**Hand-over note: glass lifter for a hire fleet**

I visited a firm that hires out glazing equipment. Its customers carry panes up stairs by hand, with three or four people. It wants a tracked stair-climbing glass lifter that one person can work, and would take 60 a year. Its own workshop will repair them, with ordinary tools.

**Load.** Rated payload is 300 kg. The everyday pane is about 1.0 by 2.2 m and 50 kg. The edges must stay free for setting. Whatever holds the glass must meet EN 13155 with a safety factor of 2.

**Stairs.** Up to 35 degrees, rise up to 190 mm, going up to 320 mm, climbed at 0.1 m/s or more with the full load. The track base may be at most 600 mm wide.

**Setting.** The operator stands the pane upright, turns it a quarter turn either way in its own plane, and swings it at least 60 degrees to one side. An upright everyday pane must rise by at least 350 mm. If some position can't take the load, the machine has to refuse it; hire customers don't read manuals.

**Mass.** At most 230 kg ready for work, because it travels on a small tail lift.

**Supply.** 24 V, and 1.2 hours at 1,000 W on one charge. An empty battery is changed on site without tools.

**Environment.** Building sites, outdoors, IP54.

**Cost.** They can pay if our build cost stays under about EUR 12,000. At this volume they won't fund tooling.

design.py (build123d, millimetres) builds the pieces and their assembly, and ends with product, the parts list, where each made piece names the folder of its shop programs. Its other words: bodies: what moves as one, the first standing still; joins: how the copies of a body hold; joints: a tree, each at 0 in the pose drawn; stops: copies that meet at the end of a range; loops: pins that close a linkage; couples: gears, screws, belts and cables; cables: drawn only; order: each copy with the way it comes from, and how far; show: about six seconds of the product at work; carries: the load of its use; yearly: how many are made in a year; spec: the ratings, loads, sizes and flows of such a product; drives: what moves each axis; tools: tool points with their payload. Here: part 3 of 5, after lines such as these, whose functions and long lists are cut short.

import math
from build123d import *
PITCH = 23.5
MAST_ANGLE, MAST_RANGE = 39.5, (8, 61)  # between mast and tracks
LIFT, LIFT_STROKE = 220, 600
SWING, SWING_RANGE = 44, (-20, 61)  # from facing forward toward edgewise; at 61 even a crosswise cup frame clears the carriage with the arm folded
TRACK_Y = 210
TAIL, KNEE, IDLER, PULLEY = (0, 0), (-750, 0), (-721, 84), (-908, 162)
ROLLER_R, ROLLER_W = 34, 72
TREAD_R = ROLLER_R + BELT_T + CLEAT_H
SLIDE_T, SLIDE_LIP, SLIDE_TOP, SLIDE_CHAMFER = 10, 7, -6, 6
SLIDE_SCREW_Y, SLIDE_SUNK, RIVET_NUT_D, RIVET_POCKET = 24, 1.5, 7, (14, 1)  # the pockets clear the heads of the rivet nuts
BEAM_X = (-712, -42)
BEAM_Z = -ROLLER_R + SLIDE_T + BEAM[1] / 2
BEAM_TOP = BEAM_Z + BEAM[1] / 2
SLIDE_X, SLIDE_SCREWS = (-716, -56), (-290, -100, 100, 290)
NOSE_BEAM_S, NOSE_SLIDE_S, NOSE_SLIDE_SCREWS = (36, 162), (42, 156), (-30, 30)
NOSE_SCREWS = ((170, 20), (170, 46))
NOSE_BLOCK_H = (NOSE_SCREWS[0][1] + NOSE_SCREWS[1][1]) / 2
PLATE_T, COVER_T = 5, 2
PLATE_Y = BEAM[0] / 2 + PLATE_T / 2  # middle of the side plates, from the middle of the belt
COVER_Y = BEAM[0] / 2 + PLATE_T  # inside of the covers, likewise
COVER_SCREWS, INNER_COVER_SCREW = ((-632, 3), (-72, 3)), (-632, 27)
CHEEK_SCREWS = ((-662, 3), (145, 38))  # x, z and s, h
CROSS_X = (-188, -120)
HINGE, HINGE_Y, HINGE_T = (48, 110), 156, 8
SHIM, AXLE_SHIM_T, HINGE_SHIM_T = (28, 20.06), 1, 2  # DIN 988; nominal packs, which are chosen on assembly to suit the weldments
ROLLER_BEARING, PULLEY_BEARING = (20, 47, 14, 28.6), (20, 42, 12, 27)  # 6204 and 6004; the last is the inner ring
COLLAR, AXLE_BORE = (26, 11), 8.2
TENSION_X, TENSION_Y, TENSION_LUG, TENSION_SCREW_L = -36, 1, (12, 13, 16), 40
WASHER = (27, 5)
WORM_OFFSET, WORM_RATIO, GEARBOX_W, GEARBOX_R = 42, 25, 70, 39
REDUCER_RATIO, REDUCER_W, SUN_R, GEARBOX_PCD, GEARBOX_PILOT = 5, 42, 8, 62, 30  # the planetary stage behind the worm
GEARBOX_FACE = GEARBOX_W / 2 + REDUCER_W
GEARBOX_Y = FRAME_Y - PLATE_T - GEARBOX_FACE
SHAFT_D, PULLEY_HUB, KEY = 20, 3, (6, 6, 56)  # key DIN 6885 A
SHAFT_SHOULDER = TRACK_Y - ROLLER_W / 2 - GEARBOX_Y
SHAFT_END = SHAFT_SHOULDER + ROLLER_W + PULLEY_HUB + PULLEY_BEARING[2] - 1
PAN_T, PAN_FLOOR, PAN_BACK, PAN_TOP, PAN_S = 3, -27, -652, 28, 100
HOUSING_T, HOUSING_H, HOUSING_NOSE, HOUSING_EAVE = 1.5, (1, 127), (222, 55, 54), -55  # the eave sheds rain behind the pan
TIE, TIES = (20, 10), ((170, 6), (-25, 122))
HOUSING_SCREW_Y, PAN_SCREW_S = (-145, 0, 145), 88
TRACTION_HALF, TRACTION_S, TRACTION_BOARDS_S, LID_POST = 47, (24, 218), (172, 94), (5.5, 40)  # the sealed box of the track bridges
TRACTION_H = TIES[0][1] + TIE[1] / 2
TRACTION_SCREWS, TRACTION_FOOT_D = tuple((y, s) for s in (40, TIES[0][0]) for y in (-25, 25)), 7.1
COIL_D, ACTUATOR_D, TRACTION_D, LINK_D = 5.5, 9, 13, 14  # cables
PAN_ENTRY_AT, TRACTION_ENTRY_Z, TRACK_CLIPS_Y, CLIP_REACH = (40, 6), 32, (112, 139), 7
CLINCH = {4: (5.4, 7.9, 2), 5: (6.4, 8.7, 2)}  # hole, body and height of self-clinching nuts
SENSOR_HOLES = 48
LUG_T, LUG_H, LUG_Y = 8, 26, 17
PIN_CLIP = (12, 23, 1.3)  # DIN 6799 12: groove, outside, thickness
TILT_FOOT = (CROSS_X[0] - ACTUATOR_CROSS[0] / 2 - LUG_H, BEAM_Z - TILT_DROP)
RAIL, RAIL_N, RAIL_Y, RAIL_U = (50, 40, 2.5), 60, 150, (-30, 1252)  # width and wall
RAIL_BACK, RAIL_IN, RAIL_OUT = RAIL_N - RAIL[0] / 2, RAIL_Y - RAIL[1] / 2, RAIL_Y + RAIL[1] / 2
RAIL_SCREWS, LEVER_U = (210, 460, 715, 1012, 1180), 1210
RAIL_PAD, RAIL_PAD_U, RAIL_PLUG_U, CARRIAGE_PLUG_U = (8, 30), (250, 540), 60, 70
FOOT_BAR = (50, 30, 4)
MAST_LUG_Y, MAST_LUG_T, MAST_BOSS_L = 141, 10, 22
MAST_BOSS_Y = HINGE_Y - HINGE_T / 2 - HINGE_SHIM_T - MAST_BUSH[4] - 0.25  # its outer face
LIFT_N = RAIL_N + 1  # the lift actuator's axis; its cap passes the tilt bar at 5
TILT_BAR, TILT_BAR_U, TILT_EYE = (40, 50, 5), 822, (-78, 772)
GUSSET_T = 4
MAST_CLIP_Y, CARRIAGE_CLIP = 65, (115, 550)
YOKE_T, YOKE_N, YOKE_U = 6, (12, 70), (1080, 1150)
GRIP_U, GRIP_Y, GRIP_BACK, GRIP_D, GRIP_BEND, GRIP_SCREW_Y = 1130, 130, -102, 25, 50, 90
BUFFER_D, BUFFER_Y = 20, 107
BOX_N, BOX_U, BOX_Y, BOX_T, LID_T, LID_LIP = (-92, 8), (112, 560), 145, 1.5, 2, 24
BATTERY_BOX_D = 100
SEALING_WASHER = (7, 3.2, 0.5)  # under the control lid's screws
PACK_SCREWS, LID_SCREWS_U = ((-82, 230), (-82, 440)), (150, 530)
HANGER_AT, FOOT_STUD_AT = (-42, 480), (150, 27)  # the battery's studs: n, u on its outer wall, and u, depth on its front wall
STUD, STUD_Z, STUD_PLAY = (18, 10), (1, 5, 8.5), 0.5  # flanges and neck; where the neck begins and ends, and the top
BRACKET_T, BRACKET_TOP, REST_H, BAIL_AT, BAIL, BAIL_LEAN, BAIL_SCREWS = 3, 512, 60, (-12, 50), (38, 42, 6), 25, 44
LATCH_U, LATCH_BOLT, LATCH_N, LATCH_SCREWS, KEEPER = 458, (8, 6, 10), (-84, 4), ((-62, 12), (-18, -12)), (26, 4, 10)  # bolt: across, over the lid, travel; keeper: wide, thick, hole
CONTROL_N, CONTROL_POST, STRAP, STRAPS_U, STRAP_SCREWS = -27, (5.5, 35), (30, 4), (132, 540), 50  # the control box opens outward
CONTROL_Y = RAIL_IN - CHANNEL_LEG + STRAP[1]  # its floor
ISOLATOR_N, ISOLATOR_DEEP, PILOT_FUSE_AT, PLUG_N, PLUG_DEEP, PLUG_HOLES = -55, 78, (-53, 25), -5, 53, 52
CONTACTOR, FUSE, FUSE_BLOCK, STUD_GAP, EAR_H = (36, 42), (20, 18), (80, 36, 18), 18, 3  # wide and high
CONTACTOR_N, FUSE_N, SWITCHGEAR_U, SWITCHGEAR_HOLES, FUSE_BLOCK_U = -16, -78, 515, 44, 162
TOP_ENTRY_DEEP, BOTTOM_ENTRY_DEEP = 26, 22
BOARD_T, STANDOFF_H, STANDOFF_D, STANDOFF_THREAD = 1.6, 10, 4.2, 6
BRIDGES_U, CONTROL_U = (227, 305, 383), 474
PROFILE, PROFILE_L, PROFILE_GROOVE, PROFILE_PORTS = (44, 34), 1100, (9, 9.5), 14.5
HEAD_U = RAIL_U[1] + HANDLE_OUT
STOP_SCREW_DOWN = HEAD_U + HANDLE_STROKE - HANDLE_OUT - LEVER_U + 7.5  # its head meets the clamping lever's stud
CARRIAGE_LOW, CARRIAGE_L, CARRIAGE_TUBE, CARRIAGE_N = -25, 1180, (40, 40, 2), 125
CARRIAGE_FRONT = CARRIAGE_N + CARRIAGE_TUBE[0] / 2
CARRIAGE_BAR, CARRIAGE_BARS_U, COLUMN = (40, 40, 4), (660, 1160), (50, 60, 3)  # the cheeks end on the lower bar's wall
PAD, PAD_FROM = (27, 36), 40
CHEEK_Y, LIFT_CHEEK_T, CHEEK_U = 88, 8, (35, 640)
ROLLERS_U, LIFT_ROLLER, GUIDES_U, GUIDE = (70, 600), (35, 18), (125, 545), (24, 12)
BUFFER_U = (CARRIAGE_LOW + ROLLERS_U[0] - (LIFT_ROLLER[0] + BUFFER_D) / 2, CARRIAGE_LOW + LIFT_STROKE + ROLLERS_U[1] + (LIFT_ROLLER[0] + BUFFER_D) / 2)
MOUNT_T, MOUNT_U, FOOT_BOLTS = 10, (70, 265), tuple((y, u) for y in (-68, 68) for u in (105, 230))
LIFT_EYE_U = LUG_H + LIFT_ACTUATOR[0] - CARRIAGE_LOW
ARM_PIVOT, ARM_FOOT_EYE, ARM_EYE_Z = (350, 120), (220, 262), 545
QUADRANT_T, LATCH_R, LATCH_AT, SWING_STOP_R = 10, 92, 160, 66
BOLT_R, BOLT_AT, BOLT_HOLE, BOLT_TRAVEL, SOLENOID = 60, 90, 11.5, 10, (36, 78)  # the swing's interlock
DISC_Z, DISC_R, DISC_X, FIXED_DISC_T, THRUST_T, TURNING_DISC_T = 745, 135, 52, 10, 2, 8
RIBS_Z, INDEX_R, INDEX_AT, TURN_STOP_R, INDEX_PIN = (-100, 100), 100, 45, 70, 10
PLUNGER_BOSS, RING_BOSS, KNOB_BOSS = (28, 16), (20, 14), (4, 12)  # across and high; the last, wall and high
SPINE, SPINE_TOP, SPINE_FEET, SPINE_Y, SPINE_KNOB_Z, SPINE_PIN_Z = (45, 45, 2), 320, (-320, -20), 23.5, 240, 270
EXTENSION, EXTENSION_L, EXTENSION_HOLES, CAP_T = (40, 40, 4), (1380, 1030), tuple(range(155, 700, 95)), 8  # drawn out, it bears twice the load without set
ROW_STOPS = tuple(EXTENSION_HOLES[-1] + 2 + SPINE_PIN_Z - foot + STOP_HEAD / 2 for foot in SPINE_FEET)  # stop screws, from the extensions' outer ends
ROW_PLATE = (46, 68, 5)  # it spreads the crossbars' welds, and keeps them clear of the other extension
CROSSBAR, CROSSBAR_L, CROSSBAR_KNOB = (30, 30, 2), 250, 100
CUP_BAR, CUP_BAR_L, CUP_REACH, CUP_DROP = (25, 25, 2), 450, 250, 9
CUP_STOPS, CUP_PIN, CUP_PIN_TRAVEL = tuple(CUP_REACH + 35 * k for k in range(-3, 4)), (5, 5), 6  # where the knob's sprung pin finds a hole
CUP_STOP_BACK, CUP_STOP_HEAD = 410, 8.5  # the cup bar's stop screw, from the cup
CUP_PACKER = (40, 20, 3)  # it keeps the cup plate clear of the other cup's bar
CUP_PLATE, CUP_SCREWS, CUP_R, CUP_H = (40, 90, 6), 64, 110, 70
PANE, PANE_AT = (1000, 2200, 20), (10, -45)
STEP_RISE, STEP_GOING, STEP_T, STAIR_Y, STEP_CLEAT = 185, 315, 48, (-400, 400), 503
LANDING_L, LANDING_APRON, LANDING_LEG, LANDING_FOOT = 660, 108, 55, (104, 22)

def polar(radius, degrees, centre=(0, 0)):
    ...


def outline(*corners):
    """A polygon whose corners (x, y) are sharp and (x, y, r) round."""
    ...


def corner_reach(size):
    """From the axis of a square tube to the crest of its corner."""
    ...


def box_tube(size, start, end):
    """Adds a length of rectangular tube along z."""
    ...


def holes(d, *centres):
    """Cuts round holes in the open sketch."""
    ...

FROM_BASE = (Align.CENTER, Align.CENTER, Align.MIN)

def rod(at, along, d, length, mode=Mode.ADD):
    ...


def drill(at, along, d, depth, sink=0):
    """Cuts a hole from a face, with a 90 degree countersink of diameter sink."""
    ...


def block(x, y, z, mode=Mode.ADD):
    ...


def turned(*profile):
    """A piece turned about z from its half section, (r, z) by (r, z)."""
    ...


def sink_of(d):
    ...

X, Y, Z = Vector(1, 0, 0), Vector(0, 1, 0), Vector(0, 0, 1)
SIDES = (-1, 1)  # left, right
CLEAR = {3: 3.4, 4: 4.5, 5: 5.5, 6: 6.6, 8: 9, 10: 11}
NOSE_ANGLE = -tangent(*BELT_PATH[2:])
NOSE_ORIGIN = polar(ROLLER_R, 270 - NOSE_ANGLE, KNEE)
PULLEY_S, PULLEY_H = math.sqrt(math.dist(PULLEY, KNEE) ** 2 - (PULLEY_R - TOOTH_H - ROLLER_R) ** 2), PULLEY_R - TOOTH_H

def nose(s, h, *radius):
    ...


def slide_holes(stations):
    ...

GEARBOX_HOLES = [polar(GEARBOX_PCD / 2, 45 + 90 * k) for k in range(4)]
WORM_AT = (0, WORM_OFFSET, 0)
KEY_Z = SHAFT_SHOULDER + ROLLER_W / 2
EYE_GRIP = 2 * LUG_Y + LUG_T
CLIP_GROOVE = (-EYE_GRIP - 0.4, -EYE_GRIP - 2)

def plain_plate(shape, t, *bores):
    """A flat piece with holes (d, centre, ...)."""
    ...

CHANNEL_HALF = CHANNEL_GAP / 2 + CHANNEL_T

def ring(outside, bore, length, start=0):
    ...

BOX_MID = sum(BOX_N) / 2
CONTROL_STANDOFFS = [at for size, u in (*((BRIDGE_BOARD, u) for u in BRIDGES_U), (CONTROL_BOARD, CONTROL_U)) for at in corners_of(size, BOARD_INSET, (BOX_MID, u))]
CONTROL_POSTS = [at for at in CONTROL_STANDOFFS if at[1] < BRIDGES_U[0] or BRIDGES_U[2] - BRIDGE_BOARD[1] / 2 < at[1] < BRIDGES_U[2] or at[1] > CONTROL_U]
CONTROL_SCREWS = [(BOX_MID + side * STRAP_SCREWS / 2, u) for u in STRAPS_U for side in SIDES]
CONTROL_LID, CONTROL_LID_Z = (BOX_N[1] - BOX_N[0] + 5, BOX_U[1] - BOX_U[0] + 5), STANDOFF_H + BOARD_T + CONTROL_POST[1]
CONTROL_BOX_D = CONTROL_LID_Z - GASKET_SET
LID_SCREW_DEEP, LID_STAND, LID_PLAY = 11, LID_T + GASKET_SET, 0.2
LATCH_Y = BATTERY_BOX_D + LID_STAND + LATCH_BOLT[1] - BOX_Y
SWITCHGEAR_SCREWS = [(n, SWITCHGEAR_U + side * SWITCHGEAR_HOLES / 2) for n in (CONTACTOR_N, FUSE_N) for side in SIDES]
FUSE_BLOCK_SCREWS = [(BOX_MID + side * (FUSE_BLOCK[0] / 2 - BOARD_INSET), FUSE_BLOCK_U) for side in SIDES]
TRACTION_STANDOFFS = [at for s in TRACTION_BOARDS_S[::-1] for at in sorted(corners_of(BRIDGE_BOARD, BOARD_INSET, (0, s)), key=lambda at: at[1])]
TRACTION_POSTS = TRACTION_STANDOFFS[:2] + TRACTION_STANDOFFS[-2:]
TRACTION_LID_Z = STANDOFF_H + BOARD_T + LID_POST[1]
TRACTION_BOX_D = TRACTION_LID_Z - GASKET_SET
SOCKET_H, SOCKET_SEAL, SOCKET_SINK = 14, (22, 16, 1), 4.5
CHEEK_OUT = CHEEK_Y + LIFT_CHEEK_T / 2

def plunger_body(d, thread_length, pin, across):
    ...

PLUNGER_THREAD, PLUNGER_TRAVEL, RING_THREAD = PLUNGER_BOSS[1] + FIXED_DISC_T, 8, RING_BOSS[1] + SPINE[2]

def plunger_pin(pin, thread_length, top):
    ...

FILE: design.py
# The swing's interlock: a spring shoots its bolt, and only current draws it
def make_swing_solenoid():
    with BuildPart() as solenoid:
        add(plunger_body(16, QUADRANT_T, INDEX_PIN, 19))
        rod((0, 0, 8), Z, SOLENOID[0], SOLENOID[1] - 8)
        chamfer(solenoid.edges().group_by(Axis.Z)[-1], 2)
        drill((0, 0, 0), Z, INDEX_PIN + 0.06, 40 + BOLT_TRAVEL)
    return solenoid.part


def make_swing_bolt():
    r, tip = INDEX_PIN / 2, 1 - QUADRANT_T - BOLT_TRAVEL
    return turned((0, tip), (r - 1, tip), (r, tip + 1), (r, 40), (0, 40))


def make_ring_plunger_body():
    return plunger_body(12, RING_THREAD, 8, 14)


def make_ring_plunger():
    with BuildPart() as plunger:
        plunger_pin(8, RING_THREAD, 6)
        rod((0, 0, 6), Z, 11, 8)
        with Locations(Plane((0, 0, 24), z_dir=Y)):
            Torus(12, 1.3)
    return plunger.part


# ================================================================ Cup frame
CORNER, BACK_CORNER = Vector(1, -1, 0).normalized(), Vector(-1, -1, 0).normalized()


def spine_sleeve(foot):
    with BuildPart() as sleeve:
        box_tube(SPINE, foot, SPINE_TOP)
        drill(CORNER * corner_reach(SPINE) + Z * SPINE_KNOB_Z, -CORNER, 12, 12)
        drill((0, -SPINE[1] / 2, SPINE_PIN_Z), Y, 12.5, SPINE[2])
    return sleeve.part


def make_spine_sleeve():
    return spine_sleeve(SPINE_FEET[0])


def make_short_spine_sleeve():
    return spine_sleeve(SPINE_FEET[1])


def make_ring_boss():
    r, high = RING_BOSS[0] / 2, RING_BOSS[1]
    return turned((6, 0), (r, 0), (r, high - 0.5), (r - 0.5, high), (6, high))


def extension(length, stop):
    """Its outer end lies on z = 0."""
    with BuildPart() as tube:
        box_tube(EXTENSION, -length, 0)
        for z in EXTENSION_HOLES:
            drill((0, -EXTENSION[1] / 2, -z), Y, 9, EXTENSION[2])
        drill((0, -EXTENSION[1] / 2, -stop), Y, 8, EXTENSION[2])
    return tube.part


def make_upper_extension():
    return extension(EXTENSION_L[0], ROW_STOPS[0])


def make_lower_extension():
    return extension(EXTENSION_L[1], ROW_STOPS[1])


def make_extension_cap():
    half = EXTENSION[0] / 2 - 1
    return plain_plate(outline(*((a * half, b * half, 3) for a, b in ((1, 1), (-1, 1), (-1, -1), (1, -1)))), CAP_T, (6, (0, 0)))


def make_lifting_eye():
    with BuildPart() as eye:
        add(turned((0, -8), (3, -8), (3, 0), (8, 0), (7, 4), (0, 4)))
        with Locations(Plane((0, 0, 14), z_dir=X)):
            Torus(10, 3)
    return eye.part


def spacer_plate(size):
    with BuildPart() as plate:
        with BuildSketch():
            RectangleRounded(*size[:2], 2)
        extrude(amount=size[2])
    return plate.part


def make_row_plate():
    return spacer_plate(ROW_PLATE)


def make_cup_packer():
    return spacer_plate(CUP_PACKER)


CUP_OUT = CUP_STOPS[-1] + 2  # where the stop screw's head meets the end of its slot
STOP_SLOT_W = CUP_STOP_HEAD + 0.5
STOP_SLOT_END = CUP_OUT - CUP_STOP_BACK - (STOP_SLOT_W - CUP_STOP_HEAD) / 2  # the centre of its round end


def make_crossbar():
    with BuildPart() as sleeve:
        box_tube(CROSSBAR, -CROSSBAR_L / 2, CROSSBAR_L / 2)
        drill(BACK_CORNER * corner_reach(CROSSBAR) + Z * CROSSBAR_KNOB, -BACK_CORNER, 14, 12)
        with BuildSketch(Plane((0, -CROSSBAR[1] / 2, 0), Z, Y)):
            SlotCenterPoint((-CROSSBAR_L / 2, 0), (STOP_SLOT_END, 0), STOP_SLOT_W)
        extrude(amount=CROSSBAR[2], mode=Mode.SUBTRACT)
    return sleeve.part


def make_cup_bar():
    end = CUP_PLATE[0] / 2 + 5
    with BuildPart() as bar:
        box_tube(CUP_BAR, end - CUP_BAR_L, end)
        for reach in CUP_STOPS:
            drill(BACK_CORNER * corner_reach(CUP_BAR) + Z * (CROSSBAR_KNOB - reach), -BACK_CORNER, CUP_PIN[0] + 0.5, 6)
        drill((0, -CUP_BAR[1] / 2, -CUP_STOP_BACK), Y, CLEAR[5], CUP_BAR[2])
    return bar.part


def make_cup_plate():
    w, h, t = CUP_PLATE
    with BuildPart() as plate:
        with BuildSketch():
            RectangleRounded(w, h, 8)
        extrude(amount=t)
        for side in SIDES:
            drill((0, side * CUP_SCREWS / 2, 0), Z, CLEAR[6], t, sink_of(6))
    return plate.part


CUP_PORT, CUP_RINGS = (0, -75), (30, 58, 90)
CUP_GAUGE_AT, CUP_ALARM_AT = (52, -52, 34), (-52, -52, 34)  # on its back


def make_vacuum_cup():
    """Its mounting face lies on z = 0; pad and back, with the barrel of the hand pump, the release valve and the ports of gauge and alarm."""
    with BuildPart() as cup:
        add(turned((0, 0), (43, 0), (45, 36), (96, 50), (102, 56), (CUP_R, CUP_H - 3), (CUP_R, CUP_H), (100, CUP_H), (98, CUP_H - 3), (0, CUP_H - 3)))
        rod((0, -30, 26), Y, 32, 112)
        rod((0, 82, 26), Y, 22, 22)
        rod((0, -64, 46), -Z, 14, 16)
        for at in (CUP_GAUGE_AT, CUP_ALARM_AT):
            rod(at, Z, 18, 16)
        for r in CUP_RINGS:  # they keep the glass off the pad's floor
            add(ring(2 * r + 3, 2 * r - 3, 1.5, CUP_H - 3))
        for side in SIDES:
            drill((0, side * CUP_SCREWS / 2, 0), Z, 6, 16)
    return cup.part


def make_cup_gauge():
    return turned((0, 0), (20, 0), (20, 20), (18, 20), (18, 18), (0, 18))


def make_cup_alarm():
    """A vacuum switch with cell, sounder and lamp."""
    with BuildPart() as alarm:
        with BuildSketch():
            RectangleRounded(32, 42, 5)
        extrude(amount=18)
        rod((0, 10, 18), Z, 8, 3)
        drill((0, -8, 18), -Z, 12, 1)
    return alarm.part


def make_cup_filter():
    return turned((0, 0), (8, 0), (8, 1.5), (0, 1.5))


def star(*hub):
    with BuildPart() as knob:
        with BuildSketch(Plane.XY.offset(33)) as grip:
            Circle(22)
            with PolarLocations(24.5, 7):
                Circle(6.5, mode=Mode.SUBTRACT)
            fillet(grip.vertices(), 2.4)
        extrude(amount=13)
        add(turned(*hub, (8, 33), (0, 33)))
    return knob.part


def make_star_knob():
    """Its stud's tip lies at the origin."""
    return star((0, 0), (3.2, 0), (4, 0.8), (4, 20), (7, 20))


def make_cup_knob_body():
    """The threaded sleeve of a clamping index plunger; its tip, at the origin, clamps the cup bar's corner."""
    bore = CUP_PIN[0] / 2 + 0.03
    return turned((bore, 0), (4.4, 0), (5, 0.6), (5, 20), (7, 20), (7, 24), (bore, 24))


def make_cup_knob():
    """It turns the sleeve, and is pulled to draw the pin; the spring drops the pin into the next hole of a bar that slips."""
    r, length = CUP_PIN[0] / 2, CUP_PIN[1]
    return star((0, -length), (r - 0.5, -length), (r, 0.5 - length), (r, 24), (7, 24))


# ================================================================ Props
def make_pane():
    with BuildPart() as glass:
        Box(PANE[0] - 36, PANE[1] - 20, PANE[2], align=FROM_BASE)
    return glass.part


def make_pane_frame():
    with BuildPart() as frame:
        with BuildSketch():
            Rectangle(PANE[0] + 8, PANE[1] + 8)
            Rectangle(PANE[0] - 36, PANE[1] - 20, mode=Mode.SUBTRACT)
        extrude(amount=PANE[2] + 4)
    return frame.part


STEP_EDGE = polar(TREAD_R, 270 - PITCH, polar(STEP_CLEAT, 180 - PITCH, (0, TREAD_R)))


def make_stair_tread(going=STEP_GOING + 5):
    with BuildPart() as tread:
        block((-going, 0), STAIR_Y, (-STEP_T, 0))
    return tread.part

def make_stair_frame():
    """x = 0 under the first step's edge."""
    *under, deck = [STEP_EDGE[1] - STEP_T + k * STEP_RISE for k in range(4)]
    back = -3 * STEP_GOING - 5
    with BuildPart() as frame:
        for y in (STAIR_Y[0], STAIR_Y[1] - 40):
            with BuildSketch(Plane.XZ.offset(-y)):
                add(outline((back + under[2] * STEP_GOING / STEP_RISE, 0), (back, under[2]), (back, under[2] - 110), (-270, 0)))
            extrude(amount=-40)
            block((-335, -5), (y, y + 40), (0, 12))
            block((back - LANDING_LEG, back), (y, y + 40), (LANDING_FOOT[1], deck))
            rod((back - LANDING_LEG / 2, y + 20, 0), Z, *LANDING_FOOT)
            block((back - LANDING_L, back), (y, y + 40), (deck - LANDING_APRON, deck))
            for k, z in enumerate(under):
                block((-k * STEP_GOING - 17, -k * STEP_GOING - 5), (y, y + 40), (max(z - STEP_RISE, 0), z))
        block((back - LANDING_LEG, back), STAIR_Y, (deck - LANDING_APRON, deck))
        block((back - 225, back - 160), (STAIR_Y[0], STAIR_Y[0] + 40), (275, deck))  # socket for a rail
    return frame.part


# ================================================================ Standard parts
def socket(top, across, deep):
    with BuildSketch(Plane.XY.offset(top)) as hexagon:
        RegularPolygon(across / 2, 6, major_radius=False)
    extrude(hexagon.sketch, -deep, mode=Mode.SUBTRACT)


CAP_HEADS = {3: (5.5, 2.5), 4: (7, 3), 5: (8.5, 4), 6: (10, 5), 8: (13, 6), 10: (16, 8)}
BUTTON_HEADS = {3: (5.7, 2), 4: (7.6, 2.5), 5: (9.5, 3), 6: (10.5, 4), 8: (14, 5)}


def make_screw(standard, d, length):
    tip = [(0, -length), (d * 0.4, -length), (d / 2, d * 0.1 - length)]
    with BuildPart() as screw:
        if standard == "ISO4762":
            add(turned(*tip, (d / 2, 0), (CAP_HEADS[d][0] / 2, 0), (CAP_HEADS[d][0] / 2, 0.9 * d), (CAP_HEADS[d][0] / 2 - 0.1 * d, d), (0, d)))
            socket(d, CAP_HEADS[d][1], 0.55 * d)
        elif standard == "ISO4017":
            add(turned(*tip, (d / 2, 0), (0, 0)))
            add(make_nut(d, 10, 4))
            rod((0, 0, 0), Z, d, 4)
        elif standard == "ISO7380":
            r = BUTTON_HEADS[d][0] / 2
            add(turned(*tip, (d / 2, 0), (r, 0), (r, 0.1 * d), (0.8 * r, 0.36 * d), (0.42 * r, 0.55 * d), (0, 0.55 * d)))
            socket(0.55 * d, BUTTON_HEADS[d][1], 0.35 * d)
        elif standard == "ISO10642":
            add(turned(*tip, (d / 2, -0.62 * d), (1.12 * d, 0), (0, 0)))
            socket(0, BUTTON_HEADS[d][1], 0.4 * d)
        else:
            add(turned((0, -length), (0.3, -length), (d / 2, 2.3 - length), (d / 2, 0), (2.75, 0), (2.75, 1.4), (1.8, 2.4), (0, 2.4)))
    return screw.part


def make_nut(d, across, high, collar=0):
    with BuildPart() as nut:
        with BuildSketch():
            RegularPolygon(across / 2, 6, major_radius=False)
        extrude(amount=high)
        if collar:
            rod((0, 0, high), Z, across - 0.6, collar)
        drill((0, 0, 0), Z, d, high + collar)
    return nut.part


def make_inner_ring(size):
    return ring(size[3], size[0], size[2])


def make_outer_ring(size):
    return ring(size[1], size[3] + 0.1, size[2])


def make_bush(size):
    """The flange's underside lies on z = 0."""
    bore, outside, length, flange, t = size
    return turned((bore / 2, t - length), (outside / 2, t - length), (outside / 2, 0), (flange / 2, 0), (flange / 2, t), (bore / 2, t))


def make_clinch_nut(d):
    hole, body, high = CLINCH[d]
    return turned((d / 2, -0.9), (hole / 2, -0.9), (hole / 2, 0), (body / 2, 0), (body / 2, high), (d / 2, high))


def make_standoff():
    """Closed at its foot, so that no water passes it; its clinching head is drawn as a tight seat"""
    r, floor = STANDOFF_D / 2, STANDOFF_H - STANDOFF_THREAD
    return turned((0, 0), (r + 0.05, 0), (r + 0.05, BOX_T), (r, BOX_T), (r, STANDOFF_H), (1.5, STANDOFF_H), (1.5, floor), (0, floor))


def make_rivet_nut():
    """As set, without the collar that folds behind the wall"""
    r = RIVET_NUT_D / 2
    return turned((2.5, -12), (r - 0.4, -12), (r, -11.6), (r, 0), (5, 0), (5, 1), (2.8, 1), (2.8, -6.5), (2.5, -6.5))


def make_pin_clip():
    with BuildPart() as clip:
        with BuildSketch():
            Circle(PIN_CLIP[1] / 2)
            holes(PIN_CLIP[0], (0, 0))
            Rectangle(10.4, PIN_CLIP[1], align=(Align.CENTER, Align.MIN), mode=Mode.SUBTRACT)
        extrude(amount=PIN_CLIP[2])
    return clip.part


# ================================================================ Layout: where each copy lies, what it is joined to, and when it goes in
def spot(frame, at=(0, 0, 0), z=Z, x=None):
    return frame * Location(Plane(at, x_dir=x, z_dir=z))


def upright(frame, y, at=(0, 0), angle=0):
    """The place of a plate drawn in side view."""
    return spot(frame, (at[0], y, at[1]), -Y, xz(polar(1, angle)))


def xz(at, y=0):
    return Vector(at[0], y, at[1])


def point(frame, *at):
    return (frame * Pos(*at)).position


def way(frame, along):
    return point(frame, along) - frame.position


def numbers(vector):
    return [round(v, 5) for v in vector]


BASE = Pos(0, 0, TREAD_R) * Rot(0, PITCH, 0)
NOSE = BASE * Pos(xz(NOSE_ORIGIN)) * Rot(0, NOSE_ANGLE, 0)
MAST = BASE * Pos(xz(HINGE)) * Rot(0, MAST_ANGLE - 90, 0)
CARRIAGE = MAST * Pos(0, 0, CARRIAGE_LOW + LIFT)
ARM = CARRIAGE * Pos(xz(ARM_PIVOT))
SWUNG = ARM * Pos(0, 0, DISC_Z) * Rot(0, 0, -SWING)
WORLD = Location()
HAND = {-1: "left", 1: "right"}

SCREWS = {
    "Slide screw, thread lock": ("ISO10642", 5, 20), "Gearbox screw, thread lock": ("ISO7380", 6, 16), "Plate screw, thread lock": ("ISO10642", 8, 20), "Axle screw, thread lock": ("ISO10642", 8, 100),
    "Tail axle screw, thread lock": ("ISO10642", 8, 40), "Tension screw": ("ISO4017", 6, TENSION_SCREW_L), "End screw, thread lock": ("ISO10642", 8, 16), "Cover screw, thread lock": ("ISO7380", 4, 6),
    "Housing screw": ("ISO7380", 5, 10), "Board screw": ("ISO7380", 3, 6), "Sensor screw": ("ISO4762", 4, 10), "Clip screw": ("ISO7380", 4, 6),
    "Buffer screw": ("ISO4762", 6, 55), "Plug screw": ("ISO4762", 4, 16), "Pack screw": ("ISO7380", 5, 6), "Switchgear screw": ("ISO7380", 3, 8),
    "Lid screw": ("ISO7380", 4, 6), "Box screw, thread lock": ("ISO7380", 5, 6), "Grip screw, thread lock": ("ISO7380", 6, 12), "Rail screw, thread lock": ("ISO7380", 5, 5),
    "Mast stop screw, thread lock": ("ISO4762", 4, 8), "Head screw, thread lock": ("ISO4762", 6, 16), "Handle screw, thread lock": ("ISO7380", 6, 30), "Ear screw, thread lock": ("ISO7380", 5, 25),
    "Stay screw, thread lock": ("ISO7380", 8, 16), "Stay stop screw, thread lock": ("ISO4762", 6, 6), "Pendant screw": ("TAPPING", 2.9, 9.5), "Pendant mount screw": ("ISO4762", 4, 8),
    "Foot screw, thread lock": ("ISO4762", 10, 20), "Swing stop screw, thread lock": ("ISO4762", 8, 10), "Turn stop screw, thread lock": ("ISO4762", 8, 8), "Cup screw, thread lock": ("ISO10642", 6, 16),
    "Row stop screw, thread lock": ("ISO4762", 8, 8), "Cup stop screw": ("ISO4762", 5, 10), "Head lid screw": ("ISO7380", 4, 10), "Stud screw, thread lock": ("ISO10642", 5, 12),
}
PLACES, BODIES, JOINS, JOINTS, COUPLES, LOOPS, STOPS, DRIVES = {}, {"base": []}, [], [], [], [], [], []


def place(body, piece, *spots):
    """Lays down copies of a piece on a body, and gives their names."""
    known = PLACES.setdefault(piece, [])
    names = [f"{piece}-{len(known) + k + 1}" for k in range(len(spots))]
    known.extend(spots)
    BODIES.setdefault(body, []).extend(names)
    return names


def where(copy):
    piece, _, number = copy.rpartition("-")
    return PLACES[piece][int(number) - 1]


def join(how, these, those):
    """Joins each of these to each of those."""
    JOINS.extend([a, b, how] for a in these for b in those)


def join_pairs(how, these, those):
    JOINS.extend([a, b, how] for a, b in zip(these, those))


def joint(name, kind, on, moves, frame, axis=Z, **more):
    JOINTS.append({"name": name, "type": kind, "on": on, "moves": moves, "at": numbers(frame.position), "axis": numbers(way(frame, axis)), **more})


def first(copies):
    return [{"put": copies}]


def put(copies, frame, along, travel):
    return [{"put": copies, "from": numbers(way(frame, along)), "travel": travel}]


def each(copies, frame, along, travel):
    return [step for copy in copies for step in put([copy], frame, along, travel)]


def lead(copies, frame, *moves):
    return [{"put": copies, "path": [numbers(way(frame, move)) for move in moves]}]


def fit(copies, travel=30, along=Z):
    """Each copy goes in along its own axis; those that point the same way go in one step."""
    ways = {}
    for copy in copies:
        ways.setdefault(tuple(round(v, 3) for v in way(where(copy), along)), []).append(copy)
    return [step for alike in ways.values() for step in put(alike, where(alike[0]), along, travel)]


def group(name, *steps):
    return [{"group": name, "steps": [step for some in steps for step in some]}]


def eye_pin(body, frame, at, piece="Eye pin", head=-1, turn=0, aside=None):
    """Pins an actuator's eye between two lugs; aside is the pin's way out, where it has none along its axis."""
    seat = spot(frame, xz(at, head * EYE_GRIP / 2), head * Y, -X)
    pin, clip = place(body, piece, seat * Rot(0, 0, turn)), place(body, "Pin clip", seat * Pos(0, 0, CLIP_GROOVE[1] + 0.1) * Rot(0, 0, 90 * head))
    return (lead(pin, frame, head * 50 * Y, aside) if aside else fit(pin, 50)) + fit(clip, 20, -Y)


def eye_lugs(body, frame, at, angle=0):
    return place(body, "Eye lug", *(upright(frame, side * LUG_Y, at, angle) for side in SIDES))


def cable_clip(body, piece, frame):
    return fit(place(body, piece, frame), 15, Y) + fit(place(body, "Clip screw", spot(frame, (0, 2, 0), Y)), 12)


def corner_seals(body, piece, box, across, along, middle):
    """Seals the four folded corners of a box."""
    corners = ((across[0], along[0]), (across[1], along[0]), (across[1], along[1]), (across[0], along[1]))
    beads = place(body, piece, *(where(box[0]) * Pos(*at, middle) * Rot(0, 0, 90 * k) * Pos(BOX_T, BOX_T) for k, at in enumerate(corners)))
    join("glue", beads, box)
    return [{"put": beads, "in_place": "poured"}]


def plunger(name, on, frame, body_piece, pin_piece, travel=PLUNGER_TRAVEL):
    """An index plunger, whose spring keeps its pin in."""
    copies = place(on, body_piece, frame) + place(name, pin_piece, frame)
    joint(name, "slide", on, name, frame, range=[0, travel], holds_by=copies)
    return copies


def actuator(name, on, moves, foot, eye, drive, pin=Y):
    """An actuator pinned at both ends, which works the joint drive; pin is its own axis that lies across the machine."""
    along, case, ram = (eye - foot).normalized(), f"{name.lower()} actuator", f"{name.lower()} rod"
    frames = [spot(WORLD, at, along, Y.cross(along) if pin == Y else Y) for at in (foot, eye)]
    joint(case, "hinge", on, case, frames[0], pin)
    joint(ram, "slide", case, ram, frames[0])
    LOOPS.append({"between": [ram, moves], "at": numbers(eye), "axis": [0, 1, 0]})
    copies = [place(case, f"{name} actuator {part}", frames[0])[0] for part in ("drive", "tube", "cap")] + place(ram, f"{name} actuator rod", frames[1])
    DRIVES.append({**drive, "by": [copies[0], copies[3]], "brake": True})
    return copies, frames[0]


# ---------------------------------------------------------------- Track frame, MIG welded and plated
crossmembers = place("base", "Actuator crossmember", upright(BASE, 0, (CROSS_X[0], BEAM_Z))) + place("base", "Tail crossmember", upright(BASE, 0, (CROSS_X[1], BEAM_Z)))
pan = place("base", "Pan", upright(BASE, 0))
ties = place("base", "Nose tie", *(upright(NOSE, 0, (-s, h), 180 * (h > PULLEY_H)) for s, h in TIES))
tilt_foot_lugs = place("base", "Tilt foot lug", *(upright(BASE, side * LUG_Y, TILT_FOOT, 90) for side in SIDES))
hinge_plates = place("base", "Hinge plate", *(upright(BASE, side * HINGE_Y) for side in SIDES))
join("weld", tilt_foot_lugs, crossmembers[:1])
join("weld", hinge_plates, crossmembers)
side_frames, track_steps, drive_steps, cover_steps = [], [], [], []
for side in SIDES:
    hand, out, y = HAND[side], side * Y, side * TRACK_Y
    beam = place("base", "Track beam", spot(BASE, (sum(BEAM_X) / 2, y, BEAM_Z), X, Y))
    nose_beam = place("base", "Nose beam", spot(NOSE, (-sum(NOSE_BEAM_S) / 2, y, BEAM_Z + ROLLER_R), X, Y))
    nose_block = place("base", "Nose block", spot(NOSE, (-NOSE_SCREWS[0][0], y, NOSE_BLOCK_H), out, X))
    knee = place("base", f"{hand.title()} knee plate", upright(BASE, y + side * PLATE_Y))
    drive_plate = place("base", "Drive plate", upright(BASE, y - side * PLATE_Y))
    forks = place("base", "Tail fork", *(upright(BASE, y + s * PLATE_Y) for s in SIDES))
    lugs = place("base", "Tension lug", *(spot(BASE, (TENSION_X, y + s * (COVER_Y + TENSION_LUG[1] / 2), 0), s * Z, X) for s in SIDES))
    axle_nuts = place("base", "Axle nut", *(spot(BASE, xz(at, y - side * COVER_Y), -out) for at in (KNEE, IDLER)))
    join("weld", axle_nuts, drive_plate)
    join("weld", knee + drive_plate, beam + nose_beam)
    join("weld", nose_block, nose_beam)
    join("weld", forks + crossmembers, beam)
    join("weld", pan + ties, drive_plate)
    join_pairs("weld", lugs, forks)
    side_frames += group(f"{hand} frame", first(beam), put(drive_plate, BASE, -out, 20), fit(axle_nuts, 10), put(nose_beam, BASE, out, 100), put(nose_block, NOSE, -X, 30), put(knee, BASE, out, 20),
                         *(put([a], BASE, s * Y, 20) for s, pair in zip(SIDES, zip(forks, lugs)) for a in pair))

    # Slides, rollers and drive
    slides = [spot(BASE, (sum(SLIDE_X) / 2, y, -ROLLER_R), side * X, out), spot(NOSE, (-sum(NOSE_SLIDE_S) / 2, y, 0), side * X, out)]
    for piece, frame, stations, tube in zip(("Long slide", "Nose slide"), slides, (SLIDE_SCREWS, NOSE_SLIDE_SCREWS), (beam, nose_beam)):
        nuts = place("base", "Rivet nut", *(spot(frame, (x, SLIDE_T, z), -Y) for x, z in slide_holes(stations)))
        join("crimp", nuts, tube)
        track_steps += fit(nuts, 15) + put(place("base", piece, frame), frame, -Y, 40) + fit(place("base", "Slide screw, thread lock", *(spot(frame, (x, SLIDE_SUNK, z), -Y) for x, z in slide_holes(stations))))
    belt = place("base", "Track belt", upright(BASE, y))
    gearbox, shaft = upright(NOSE, side * GEARBOX_Y, (-PULLEY_S, PULLEY_H)), f"{hand} pulley"
    output = spot(WORLD, gearbox.position, out, way(NOSE, X))
    case = [place("base", f"Track {part}", gearbox)[0] for part in ("gearbox", "motor", "brake", "encoder")] + place("base", "Track reducer", output)
    armature, wheel, carrier = place(f"{hand} armature", "Track armature", gearbox), place(f"{hand} worm wheel", "Worm wheel", output), place(shaft, "Drive shaft", output)
    pulley = place(shaft, "Drive pulley", output * Pos(0, 0, SHAFT_SHOULDER))
    joint(f"{hand} track", "hinge", "base", shaft, gearbox, -Z)
    joint(f"{hand} worm wheel", "hinge", "base", f"{hand} worm wheel", gearbox, -Z)
    joint(f"{hand} motor", "hinge", "base", f"{hand} armature", gearbox * Pos(WORM_AT), X)
    COUPLES.append({"follows": f"{hand} worm wheel", "drive": f"{hand} track", "ratio": REDUCER_RATIO, "between": wheel + carrier, "unit": True})
    COUPLES.append({"follows": f"{hand} motor", "drive": f"{hand} worm wheel", "ratio": WORM_RATIO, "between": armature + wheel, "unit": True})
    # The motor's 1.6 N m give 150 at 75% efficiency; the planetary stage is rated 120, and the worm wheel then carries 25
    DRIVES.append({"joint": f"{hand} track", "by": [case[1], armature[0]], "rated": 120, "peak": 150, "speed": 144, "brake": True})
    drive_steps += lead(case + armature + wheel + carrier, NOSE, (GEARBOX_FACE - SHAFT_END - 1) * out, 200 * Z)
    drive_steps += fit(place("base", "Gearbox screw, thread lock", *(spot(output, (*at, GEARBOX_FACE + PLATE_T)) for at in GEARBOX_HOLES)))
    drive_steps += fit(place(shaft, "Drive key", spot(output, (SHAFT_D / 2 - 3.5, 0, KEY_Z), X, Z)), 10) + fit(pulley, 100)
    for name, at, way_in in (("knee roller", KNEE, xz(polar(1, 250))), ("tail wheel", TAIL, X), ("idler", IDLER, Z)):
        body, centre = f"{hand} {name}", spot(BASE, xz(at, y), Y, X)
        roller, axle = place(body, "Roller", centre), place("base", "Tail axle" if at == TAIL else "Roller axle", centre)
        seats = [spot(centre, (0, 0, s * (ROLLER_W / 2 - ROLLER_BEARING[2])), s * Z) for s in SIDES]
        outer, inner = place(body, "Roller bearing outer ring", *seats), place("base", "Roller bearing inner ring", *seats)
        join("press", outer, roller)
        joint(body, "hinge", "base", body, centre)
        COUPLES.append({"follows": body, "drive": f"{hand} track", "between": roller + pulley, "belt": belt[0], "crossed": at == IDLER})
        shims = place("base", "Thin shim", *(seat * Pos(0, 0, ROLLER_BEARING[2]) for seat in seats))
        spacers = place("base", "Axle spacer", *(where(shim) * Pos(0, 0, AXLE_SHIM_T) for shim in shims))
        steps = group(body, first(roller), fit(axle, 90), *(put(list(rings), seat, Z, 20) for seat, *rings in zip(seats, outer, inner)), fit(shims, 10), fit(spacers, 10))
        steps += put([f"@{body}"], BASE, way_in, 100)
        if at == TAIL:
            ends = [spot(centre, (0, 0, s * COVER_Y), s * Z) for s in SIDES]
            steps += fit(place("base", "Tension collar", *ends), 15) + fit(place("base", "Tail axle screw, thread lock", *(e * Pos(0, 0, COLLAR[1]) for e in ends)), 45)
        else:
            steps += fit(place("base", "Axle screw, thread lock", spot(BASE, xz(at, y + side * COVER_Y), out)), 105)
        if at == IDLER:  # The belt is endless: it slips on slack from the side, and the idler then presses it into its path
            drive_steps += [{"put": belt, "in_place": "wound"}] + steps
        else:
            track_steps += steps
    for lug in lugs:
        screw = place("base", "Tension screw", spot(where(lug), (-COLLAR[0] / 2 - TENSION_SCREW_L - TENSION_X, TENSION_Y, 0), -X, Z))
        drive_steps += fit(place("base", "Tension nut", spot(where(lug), (-TENSION_LUG[0] / 2, TENSION_Y, 0), -X, Z)), 10) + fit(screw, TENSION_SCREW_L + 1)
    seat = output * Pos(0, 0, SHAFT_SHOULDER + ROLLER_W + PULLEY_HUB)
    nose_plate_, boss = place("base", f"{hand.title()} nose plate", upright(BASE, y + side * PLATE_Y)), place("base", "Bearing boss", seat)
    outer, inner = place("base", "Pulley bearing outer ring", seat), place(shaft, "Pulley bearing inner ring", seat)
    join("weld", boss, nose_plate_)
    join("rests", outer, boss)
    drive_steps += group(f"{hand} nose plate", first(nose_plate_), fit(boss, 20)) + put([f"@{hand} nose plate"], BASE, out, 30)
    drive_steps += fit(place("base", "Plate screw, thread lock", *(spot(BASE, xz(nose(*at), y + side * COVER_Y), out) for at in NOSE_SCREWS)))
    drive_steps += put(outer + inner, seat, Z, 20) + fit(place(shaft, "End washer", seat * Pos(0, 0, PULLEY_BEARING[2]))) + fit(place(shaft, "End screw, thread lock", seat * Pos(0, 0, PULLEY_BEARING[2] + WASHER[1])))

    # Covers
    skin = y + side * (COVER_Y + COVER_T)
    cover = place("base", f"{hand.title()} track cover", BASE * Pos(0, y, 0))
    roof = place("base", "Nose roof", upright(BASE, y + side * COVER_T / 2))
    cheeks = place("base", "Nose cheek", upright(BASE, skin - side * COVER_T / 2)) + place("base", "Inner cheek", upright(BASE, y - side * (COVER_Y - COVER_T / 2)))
    join("weld", cheeks, roof)
    cover_steps += group(f"{hand} nose cover", first(roof), put(cheeks[:1], BASE, out, 20), put(cheeks[1:], BASE, -out, 20)) + put([f"@{hand} nose cover"], BASE, Z, 260) + put(cover, BASE, Z, 100)
    cover_steps += fit(place("base", "Cover screw, thread lock", *(spot(BASE, xz(at, skin), out) for at in (*COVER_SCREWS, CHEEK_SCREWS[0], nose(*CHEEK_SCREWS[1]))), spot(BASE, xz(INNER_COVER_SCREW, 2 * y - skin), -out)), 12)

pan_standoffs = place("base", "Pan standoff", *(NOSE * Pos(-s, y, HOUSING_H[0]) for y, s in TRACTION_SCREWS[:2]))
pan_nuts = place("base", "Pan nut", *(NOSE * Pos(-PAN_SCREW_S, y, HOUSING_H[0] + PAN_T) for y in HOUSING_SCREW_Y))
pan_entry = place("base", "Pan entry", spot(BASE, (PAN_BACK + PAN_T, *PAN_ENTRY_AT), X, Y))
join("press", pan_standoffs + pan_nuts, pan)  # clinched, here and in the boxes: the sheet flows into a groove under the head
join("snap", pan_entry, pan)
TRACTION = spot(NOSE, (0, 0, TRACTION_H), Z, Y)
traction_box, standoffs = place("base", "Traction box", TRACTION), place("base", "Standoff", *(TRACTION * Pos(*at, 0) for at in TRACTION_STANDOFFS))
traction_entry = place("base", "Traction entry", spot(TRACTION, (0, TRACTION_S[0], TRACTION_ENTRY_Z), -Y, X))
nose_boards = place("base", "Bridge board", *(spot(TRACTION, (0, s, STANDOFF_H), Z, -X) for s in TRACTION_BOARDS_S))
lid_frame = TRACTION * Pos(0, sum(TRACTION_S) / 2, TRACTION_LID_Z)
lid, gasket = place("base", "Traction lid", lid_frame * Pos(0, 0, LID_T / 2)), place("base", "Traction gasket", spot(lid_frame, z=-Z, x=X))
join("press", standoffs, traction_box)
join("snap", traction_entry, traction_box)
join("glue", gasket, lid)
traction_steps = (
    group("traction box", first(traction_box), fit(standoffs, 15, -Z), corner_seals("base", "Traction box seal", traction_box, (-TRACTION_HALF, TRACTION_HALF), TRACTION_S, (TRACTION_BOX_D + BOX_T) / 2))
    + put(["@traction box"], NOSE, Z, 130) + fit(place("base", "Housing screw", *(TRACTION * Pos(*at, BOX_T) for at in TRACTION_SCREWS)), 130) + fit(nose_boards, 130)
    + fit(place("base", "Board screw", *(TRACTION * Pos(*at, STANDOFF_H + BOARD_T) for at in TRACTION_STANDOFFS[2:-2])), 130)
    + fit(place("base", "Lid post", *(TRACTION * Pos(*at, STANDOFF_H + BOARD_T) for at in TRACTION_POSTS)), 130) + fit(traction_entry, 10) + fit(pan_entry, 10)
    + group("traction lid", first(lid), fit(gasket)) + put(["@traction lid"], NOSE, Z, 80) + fit(place("base", "Board screw", *(TRACTION * Pos(*at, TRACTION_LID_Z + LID_T) for at in TRACTION_POSTS)), 80)
)
housing = place("base", "Drive housing", upright(NOSE, 0))
housing_screws = place("base", "Housing screw", *(spot(NOSE, (-s, y, h + way_out * HOUSING_T), way_out * Z) for y in HOUSING_SCREW_Y
                                                 for s, h, way_out in ((PAN_SCREW_S, HOUSING_H[0], -1), (TIES[0][0], HOUSING_H[0], -1), (TIES[1][0], HOUSING_H[1], 1))))
sensor = spot(BASE, (CROSS_X[1], 0, BEAM_TOP), Z, X)
base_steps = (
    side_frames[:1] + first(["@left frame"])
    + group("tilt foot", first(crossmembers[:1]), put(tilt_foot_lugs, BASE, -X, 50))  # the lugs are reamed here, before the track beams wall in their axis
    + each(["@tilt foot"] + crossmembers[1:] + pan + ties, BASE, Y, 30) + side_frames[1:] + put(["@right frame"], BASE, Y, 30)
    + put(hinge_plates, BASE, Z, 50) + fit(pan_standoffs, 15, -Z) + fit(pan_nuts, 10)
    + track_steps + drive_steps + traction_steps + put(housing, NOSE, -X, 350) + fit(housing_screws, 12) + cover_steps
    + fit(place("base", "Base inclinometer", sensor)) + fit(place("base", "Sensor screw", *(sensor * Pos(0, side * SENSOR_HOLES / 2, 4) for side in SIDES)), 15)
    + [step for y in TRACK_CLIPS_Y for step in cable_clip("base", "Large cable clip", spot(BASE, (CROSS_X[0], y - CLIP_REACH - TRACTION_D / 2, BEAM_TOP), X, Y))]
)

# ---------------------------------------------------------------- Mast, MIG welded and powder coated
foot_bar = place("mast", "Foot bar", upright(MAST, 0, (RAIL_N, -FOOT_BAR[1] / 2)))
rails = place("mast", "Mast rail", *(spot(MAST, (RAIL_N, side * RAIL_Y, 0), Z, side * X) for side in SIDES))
channels = place("mast", "Lift channel", *(spot(MAST, (RAIL_N, side * RAIL_IN, 0), Z, side * X) for side in SIDES))
tilt_bar = place("mast", "Tilt bar", upright(MAST, 0, (RAIL_BACK - TILT_BAR[0] / 2, TILT_BAR_U)))
tilt_lugs = place("mast", "Tilt lug", *(upright(MAST, side * LUG_Y) for side in SIDES))
gussets = place("mast", "Gusset", *(upright(MAST, side * (RAIL_OUT + GUSSET_T / 2)) for side in SIDES))
yoke = place("mast", "Mast yoke", MAST)
mast_lugs = place("mast", "Mast lug", *(upright(MAST, side * MAST_LUG_Y) for side in SIDES))
mast_bosses = place("mast", "Mast boss", *(upright(MAST, side * (MAST_BOSS_Y - MAST_BOSS_L / 2)) for side in SIDES))
bracket, rest = place("mast", "Box bracket", upright(MAST, -BOX_Y - STUD_Z[0] - STUD_PLAY - BRACKET_T / 2)), place("mast", "Box rest", MAST)
keeper = place("mast", "Latch keeper", spot(MAST, (RAIL_N - CHANNEL_HALF - KEEPER[1] / 2, LATCH_Y, LATCH_U), X, Y))
straps = place("mast", "Box strap", *(upright(MAST, CONTROL_Y - STRAP[1] / 2, (0, u)) for u in STRAPS_U))
lever_bosses = place("mast", "Lever boss", *(spot(MAST, (RAIL_N, side * RAIL_OUT, LEVER_U), side * Y) for side in SIDES))
lift_lugs = place("mast", "Lift lug", *(upright(MAST, side * LUG_Y, (LIFT_N, LUG_H)) for side in SIDES))
join("weld", foot_bar + tilt_bar + yoke, rails)
for pair in (channels, gussets, mast_lugs, lever_bosses):
    join_pairs("weld", pair, rails)
join_pairs("weld", mast_bosses, mast_lugs)
join("weld", bracket + rest, rails[:1])
join("weld", keeper, channels[:1])
join("weld", straps, channels[1:])
join("weld", tilt_lugs + gussets, tilt_bar)
join("weld", lift_lugs, foot_bar)
rail_pads = place("mast", "Rail pad", *(MAST * Pos(RAIL_N + RAIL[0] / 2, side * RAIL_Y, RAIL_PAD_U[0]) for side in SIDES))
rail_plugs = place("mast", "Blanking plug", *(spot(MAST, (RAIL_N, side * RAIL_OUT, RAIL_PLUG_U), side * Y) for side in SIDES))
join_pairs("glue", rail_pads, rails)
join_pairs("snap", rail_plugs, rails)
mast_bushes = place("mast", "Mast bush", *(spot(MAST, (0, side * MAST_BOSS_Y, 0), side * Y) for side in SIDES))
join_pairs("press", mast_bushes, mast_bosses)
joint("mast tilt", "hinge", "base", "mast", MAST, Y, range=[a - MAST_ANGLE for a in MAST_RANGE])
lower_handle, handle_plate = place("mast", "Lower handle", spot(MAST, (YOKE_N[0] - YOKE_T, 0, GRIP_U), Z, -X)), place("mast", "Handle plate", spot(MAST, (YOKE_N[0] - YOKE_T / 2, 0, GRIP_U), X, Y))
join("weld", lower_handle, handle_plate)
buffer_steps, buffers = [], []
for u in BUFFER_U:
    centres = [spot(MAST, (RAIL_N, side * BUFFER_Y, u), X, Z) for side in SIDES]
    buffers.append(place("mast", "Lift buffer", *centres))
    buffer_steps.append([step for side, copy in zip(SIDES, buffers[-1]) for step in put([copy], MAST, -side * Y, 30)]
                        + fit(place("mast", "Buffer screw", *(c * Pos(0, 0, CHANNEL_HALF) for c in centres)), 65) + fit(place("mast", "Buffer nut", *(spot(c, (0, 0, -CHANNEL_HALF), -Z) for c in centres)), 14))

# Battery box. All its switchgear stands in the box, with the studs toward the lid, which has no lead
# To change it: unplug it, pull the ring, and lift it out of its hook by the bail
BATTERY = upright(MAST, -BOX_Y)
box = place("mast", "Battery box", BATTERY)
lid_screws = [spot(BATTERY, (n, u, LID_SCREW_DEEP - BATTERY_BOX_D), s * X) for n, s in zip(BOX_N, SIDES) for u in LID_SCREWS_U]
hangers = [BATTERY * Pos(*HANGER_AT, 0), spot(BATTERY, (BOX_N[1], FOOT_STUD_AT[0], -FOOT_STUD_AT[1]), X)]
plug, bail = spot(BATTERY, (PLUG_N, BOX_U[0], -PLUG_DEEP), -Y, Z), spot(BATTERY, (BAIL_AT[0], BOX_U[1], -BAIL_AT[1]), Y, X)
isolator, pilot = spot(BATTERY, (ISOLATOR_N, BOX_U[1] - BOX_T, -ISOLATOR_DEEP), Y, X), spot(BATTERY, (PILOT_FUSE_AT[0], BOX_U[1], -PILOT_FUSE_AT[1]), Y, X)
plug_screws, bail_screws = [plug * Pos(s * PLUG_HOLES / 2, 0, 0) for s in SIDES], [bail * Pos(0, s * BAIL_SCREWS / 2, 0) for s in SIDES]
nuts = place("mast", "Stud nut", *(spot(at, (0, 0, -BOX_T), -Z) for at in hangers)) + place("mast", "Lid nut", *(spot(at, (0, 0, -BOX_T), -Z) for at in (*lid_screws, *plug_screws, *bail_screws)))
standoffs, hanger_studs = place("mast", "Standoff", *(spot(BATTERY, (*at, 0), -Z) for at in SWITCHGEAR_SCREWS)), place("mast", "Hanger stud", *hangers)
lid_frame = BATTERY * Pos(0, 0, -BATTERY_BOX_D - LID_STAND)
lid, gasket = place("mast", "Battery lid", lid_frame), place("mast", "Lid gasket", lid_frame * Pos(BOX_MID, sum(BOX_U) / 2, LID_T))
latch_screws = [spot(lid_frame, (n, LATCH_U + u, 0), -Z) for n, u in LATCH_SCREWS]
latch_nuts = place("mast", "Lid nut", *(spot(at, (0, 0, -LID_T), -Z) for at in latch_screws))
battery_latch = plunger("battery latch", "mast", spot(MAST, (0, LATCH_Y, LATCH_U), -X, Y), "Battery latch", "Battery bolt", LATCH_BOLT[2])
join("press", nuts + standoffs, box)
join("press", latch_nuts, lid)
join("glue", gasket, lid)
join("rests", hanger_studs[:1], bracket)
battery_steps = group(
    "battery box", first(box), fit(nuts, 10), fit(standoffs, 15, -Z), corner_seals("mast", "Battery box seal", box, BOX_N, BOX_U, -(BATTERY_BOX_D + BOX_T) / 2),
    fit(hanger_studs, 10), fit(place("mast", "Stud screw, thread lock", *(at * Pos(0, 0, STUD_Z[2]) for at in hangers)), 15),
    fit(place("mast", "Pilot fuse", pilot), 35), lead(place("mast", "Plug nut", spot(pilot, (0, 0, -BOX_T), -Z)), BATTERY, -32 * Y, -100 * Z),
    fit([place("mast", piece, spot(BATTERY, (n, SWITCHGEAR_U, -STANDOFF_H), -Z))[0] for piece, n in (("Contactor", CONTACTOR_N), ("Main fuse", FUSE_N))], 100),
    fit(place("mast", "Switchgear screw", *(spot(BATTERY, (*at, -STANDOFF_H - EAR_H), -Z) for at in SWITCHGEAR_SCREWS)), 100),
    fit(place("mast", "Isolator", isolator), 22, -Z), fit(place("mast", "Panel nut", isolator * Pos(0, 0, BOX_T)), 22),
    [{**fit(place("mast", "Isolator key", isolator), 20)[0], "turn": {"at": numbers(isolator.position), "axis": numbers(way(isolator, Z)), "angle": 90}}],
    put(place("mast", "Battery pack", BATTERY), BATTERY, -Z, 120), fit(place("mast", "Pack screw", *(BATTERY * Pos(*at, 0) for at in PACK_SCREWS)), 15),
    put(place("mast", "Power socket", plug) + place("mast", "Socket seal", plug), plug, Z, 30), fit(place("mast", "Plug screw", *(at * Pos(0, 0, SOCKET_H - SOCKET_SINK) for at in plug_screws)), 25),
    fit(place("mast", "Battery handle", bail)), fit(place("mast", "Lid screw", *(at * Pos(0, 0, 2) for at in bail_screws)), 10),
    group("battery lid", first(lid), fit(latch_nuts, 10), fit(gasket)), put(["@battery lid"], BATTERY, -Z, 70), fit(place("mast", "Lid screw", *(at * Pos(0, 0, LID_T + LID_PLAY) for at in lid_screws)), 10))
battery_steps += lead(["@battery box"], MAST, (BRACKET_TOP - HANGER_AT[1] + STUD[0] / 2 + 1) * Z, -150 * X) + put(battery_latch, MAST, -X, 140)
battery_steps += fit(place("mast", "Lid screw", *(at * Pos(0, 0, 2) for at in latch_screws)), 10) + fit(place("mast", "Power plug", plug), 15)

# Control box. It is wired where it stands, and its lid faces outward, over the fuses and the boards
CONTROL = spot(MAST, (CONTROL_N + BOX_MID, CONTROL_Y, 0), Y, -X)
box, standoffs = place("mast", "Control box", CONTROL), place("mast", "Standoff", *(CONTROL * Pos(*at, 0) for at in CONTROL_STANDOFFS + FUSE_BLOCK_SCREWS))
entries = place("mast", "Bottom entry", spot(CONTROL, (BOX_MID, BOX_U[0], BOTTOM_ENTRY_DEEP), -Y, X)) + place("mast", "Top entry", spot(CONTROL, (BOX_MID, BOX_U[1], TOP_ENTRY_DEEP), Y, X))
box_boards = place("mast", "Bridge board", *(CONTROL * Pos(BOX_MID, u, STANDOFF_H) for u in BRIDGES_U)) + place("mast", "Control board", CONTROL * Pos(BOX_MID, CONTROL_U, STANDOFF_H))
lid_frame = CONTROL * Pos(BOX_MID, sum(BOX_U) / 2, CONTROL_LID_Z)
lid, gasket = place("mast", "Control lid", lid_frame * Pos(0, 0, LID_T / 2)), place("mast", "Control gasket", spot(lid_frame, z=-Z, x=X))
join("press", standoffs, box)
join("snap", entries, box)
join("glue", gasket, lid)

control_steps = group(
    "control box", first(box), fit(standoffs, 15, -Z), corner_seals("mast", "Control box seal", box, BOX_N, BOX_U, (CONTROL_BOX_D + BOX_T) / 2), fit(box_boards, 60),
    fit(place("mast", "Board screw", *(CONTROL * Pos(*at, STANDOFF_H + BOARD_T) for at in CONTROL_STANDOFFS if at not in CONTROL_POSTS)), 10),
    fit(place("mast", "Control lid post", *(CONTROL * Pos(*at, STANDOFF_H + BOARD_T) for at in CONTROL_POSTS)), 60), fit(place("mast", "Fuse block", CONTROL * Pos(BOX_MID, FUSE_BLOCK_U, STANDOFF_H)), 60),
    fit(place("mast", "Switchgear screw", *(CONTROL * Pos(*at, STANDOFF_H + EAR_H) for at in FUSE_BLOCK_SCREWS)), 10))
control_steps += put(["@control box"], MAST, Y, 90) + fit(place("mast", "Box screw, thread lock", *(CONTROL * Pos(*at, BOX_T) for at in CONTROL_SCREWS)), 60)
closing_steps = fit(entries, 10) + group("control lid", first(lid), fit(gasket)) + lead(["@control lid"], MAST, 3 * Y, 70 * Z, 60 * Y)
closing_steps += fit(place("mast", "Sealing washer", *(CONTROL * Pos(*at, CONTROL_LID_Z + LID_T) for at in CONTROL_POSTS)), 5)
closing_steps += fit(place("mast", "Board screw", *(CONTROL * Pos(*at, CONTROL_LID_Z + LID_T + SEALING_WASHER[2]) for at in CONTROL_POSTS)), 10)

# ---------------------------------------------------------------- Carriage, MIG welded and powder coated
carriage_rails = place("carriage", "Carriage rail", *(spot(CARRIAGE, (CARRIAGE_N, side * RAIL_Y, 0), Z, side * X) for side in SIDES))
carriage_bars = place("carriage", "Carriage bar", *(upright(CARRIAGE, 0, (CARRIAGE_N, u)) for u in CARRIAGE_BARS_U))
column = place("carriage", "Carriage column", CARRIAGE * Pos(LIFT_N + LUG_H + COLUMN[0] / 2, 0, 0))
carriage_plate = place("carriage", "Carriage plate", spot(CARRIAGE, (CARRIAGE_FRONT - MOUNT_T / 2, 0, 0), X, Y))
carriage_cheeks = place("carriage", "Carriage cheek", *(upright(CARRIAGE, side * CHEEK_Y) for side in SIDES))
rod_lugs = place("carriage", "Lift lug", *(upright(CARRIAGE, side * LUG_Y, (LIFT_N, LIFT_EYE_U), 90) for side in SIDES))
pads = place("carriage", "Carriage pad", *(CARRIAGE * Pos(CARRIAGE_FRONT, side * RAIL_Y, PAD_FROM) for side in SIDES))
tube_plugs = place("carriage", "Tube plug", *(spot(CARRIAGE, (CARRIAGE_N, side * RAIL_Y, u), along, X) for side in SIDES for u, along in ((0, -Z), (CARRIAGE_L, Z))))
guides = place("carriage", "Guide pad", *(spot(CARRIAGE, (RAIL_N, side * CHEEK_OUT, u), side * Y) for side in SIDES for u in GUIDES_U))
carriage_plugs = place("carriage", "Blanking plug", *(spot(CARRIAGE, (CARRIAGE_N, side * RAIL_OUT, CARRIAGE_PLUG_U), side * Y) for side in SIDES))
join("weld", carriage_bars + carriage_plate, carriage_rails)
join("weld", column, carriage_bars + rod_lugs)
join("weld", carriage_cheeks, carriage_plate + carriage_bars[:1])
join_pairs("glue", pads, carriage_rails)
join_pairs("snap", carriage_plugs, carriage_rails)
join_pairs("press", tube_plugs, sorted(carriage_rails * 2))
join_pairs("press", guides, sorted(carriage_cheeks * 2))
roller_steps, lift_rollers = [], []
for side in SIDES:
    for level, u in zip(("lower", "upper"), ROLLERS_U):
        body, frame = f"{level} {HAND[side]} lift roller", spot(CARRIAGE, (RAIL_N, side * CHEEK_OUT, u), side * Y)
        lift_rollers += place(body, "Lift roller", frame)
        roller_steps += fit(place("carriage", "Roller spacer", frame), 12) + put(place("carriage", "Lift roller stud", frame) + lift_rollers[-1:], frame, Z, 40)
        roller_steps += fit(place("carriage", "Roller nut, thread lock", spot(frame, (0, 0, -LIFT_CHEEK_T), -Z)), 20)
        joint(body, "hinge", "carriage", body, frame)
joint("lift", "slide", "mast", "carriage", CARRIAGE, range=[-LIFT, LIFT_STROKE - LIFT])
STOPS += [{"joint": "lift", "at": at, "between": [lift_rollers[k], buffers[k][0]]} for k, at in enumerate((-LIFT, LIFT_STROKE - LIFT))]
lift_actuator, _ = actuator("Lift", "mast", "carriage", point(MAST, LIFT_N, 0, LUG_H), point(CARRIAGE, LIFT_N, 0, LIFT_EYE_U), {"joint": "lift", "rated": 6000, "peak": 6000, "speed": 8}, X)
CARRIAGE_CLIP_AT = spot(CARRIAGE, xz(CARRIAGE_CLIP, CHEEK_Y - LIFT_CHEEK_T / 2), Z, -X)
MAST_CLIP_AT = spot(MAST, (RAIL_BACK, MAST_CLIP_Y, TILT_BAR_U), Z, -Y)
carriage_steps = group("carriage", first(carriage_rails[:1]), each(carriage_bars + carriage_plate, CARRIAGE, Y, 30), put(carriage_rails[1:], CARRIAGE, Y, 30), put(column, CARRIAGE, -X, 60),
                       put(carriage_cheeks, CARRIAGE, -X, 100), put(rod_lugs, CARRIAGE, -X, 30), put(pads, CARRIAGE, X, 30), fit(tube_plugs, 20), fit(carriage_plugs, 10), fit(guides, 20), roller_steps,
                       cable_clip("carriage", "Medium cable clip", CARRIAGE_CLIP_AT))

# ---------------------------------------------------------------- Upper mast, head, stay and pendant
profiles = place("handle", "Upper mast", *(spot(MAST, (RAIL_N, side * RAIL_Y, HEAD_U), Z, side * X) for side in SIDES))
mast_stops = place("handle", "Mast stop screw, thread lock", *(spot(where(p), (0, PROFILE_GROOVE[1], -STOP_SCREW_DOWN), Y) for p in profiles))
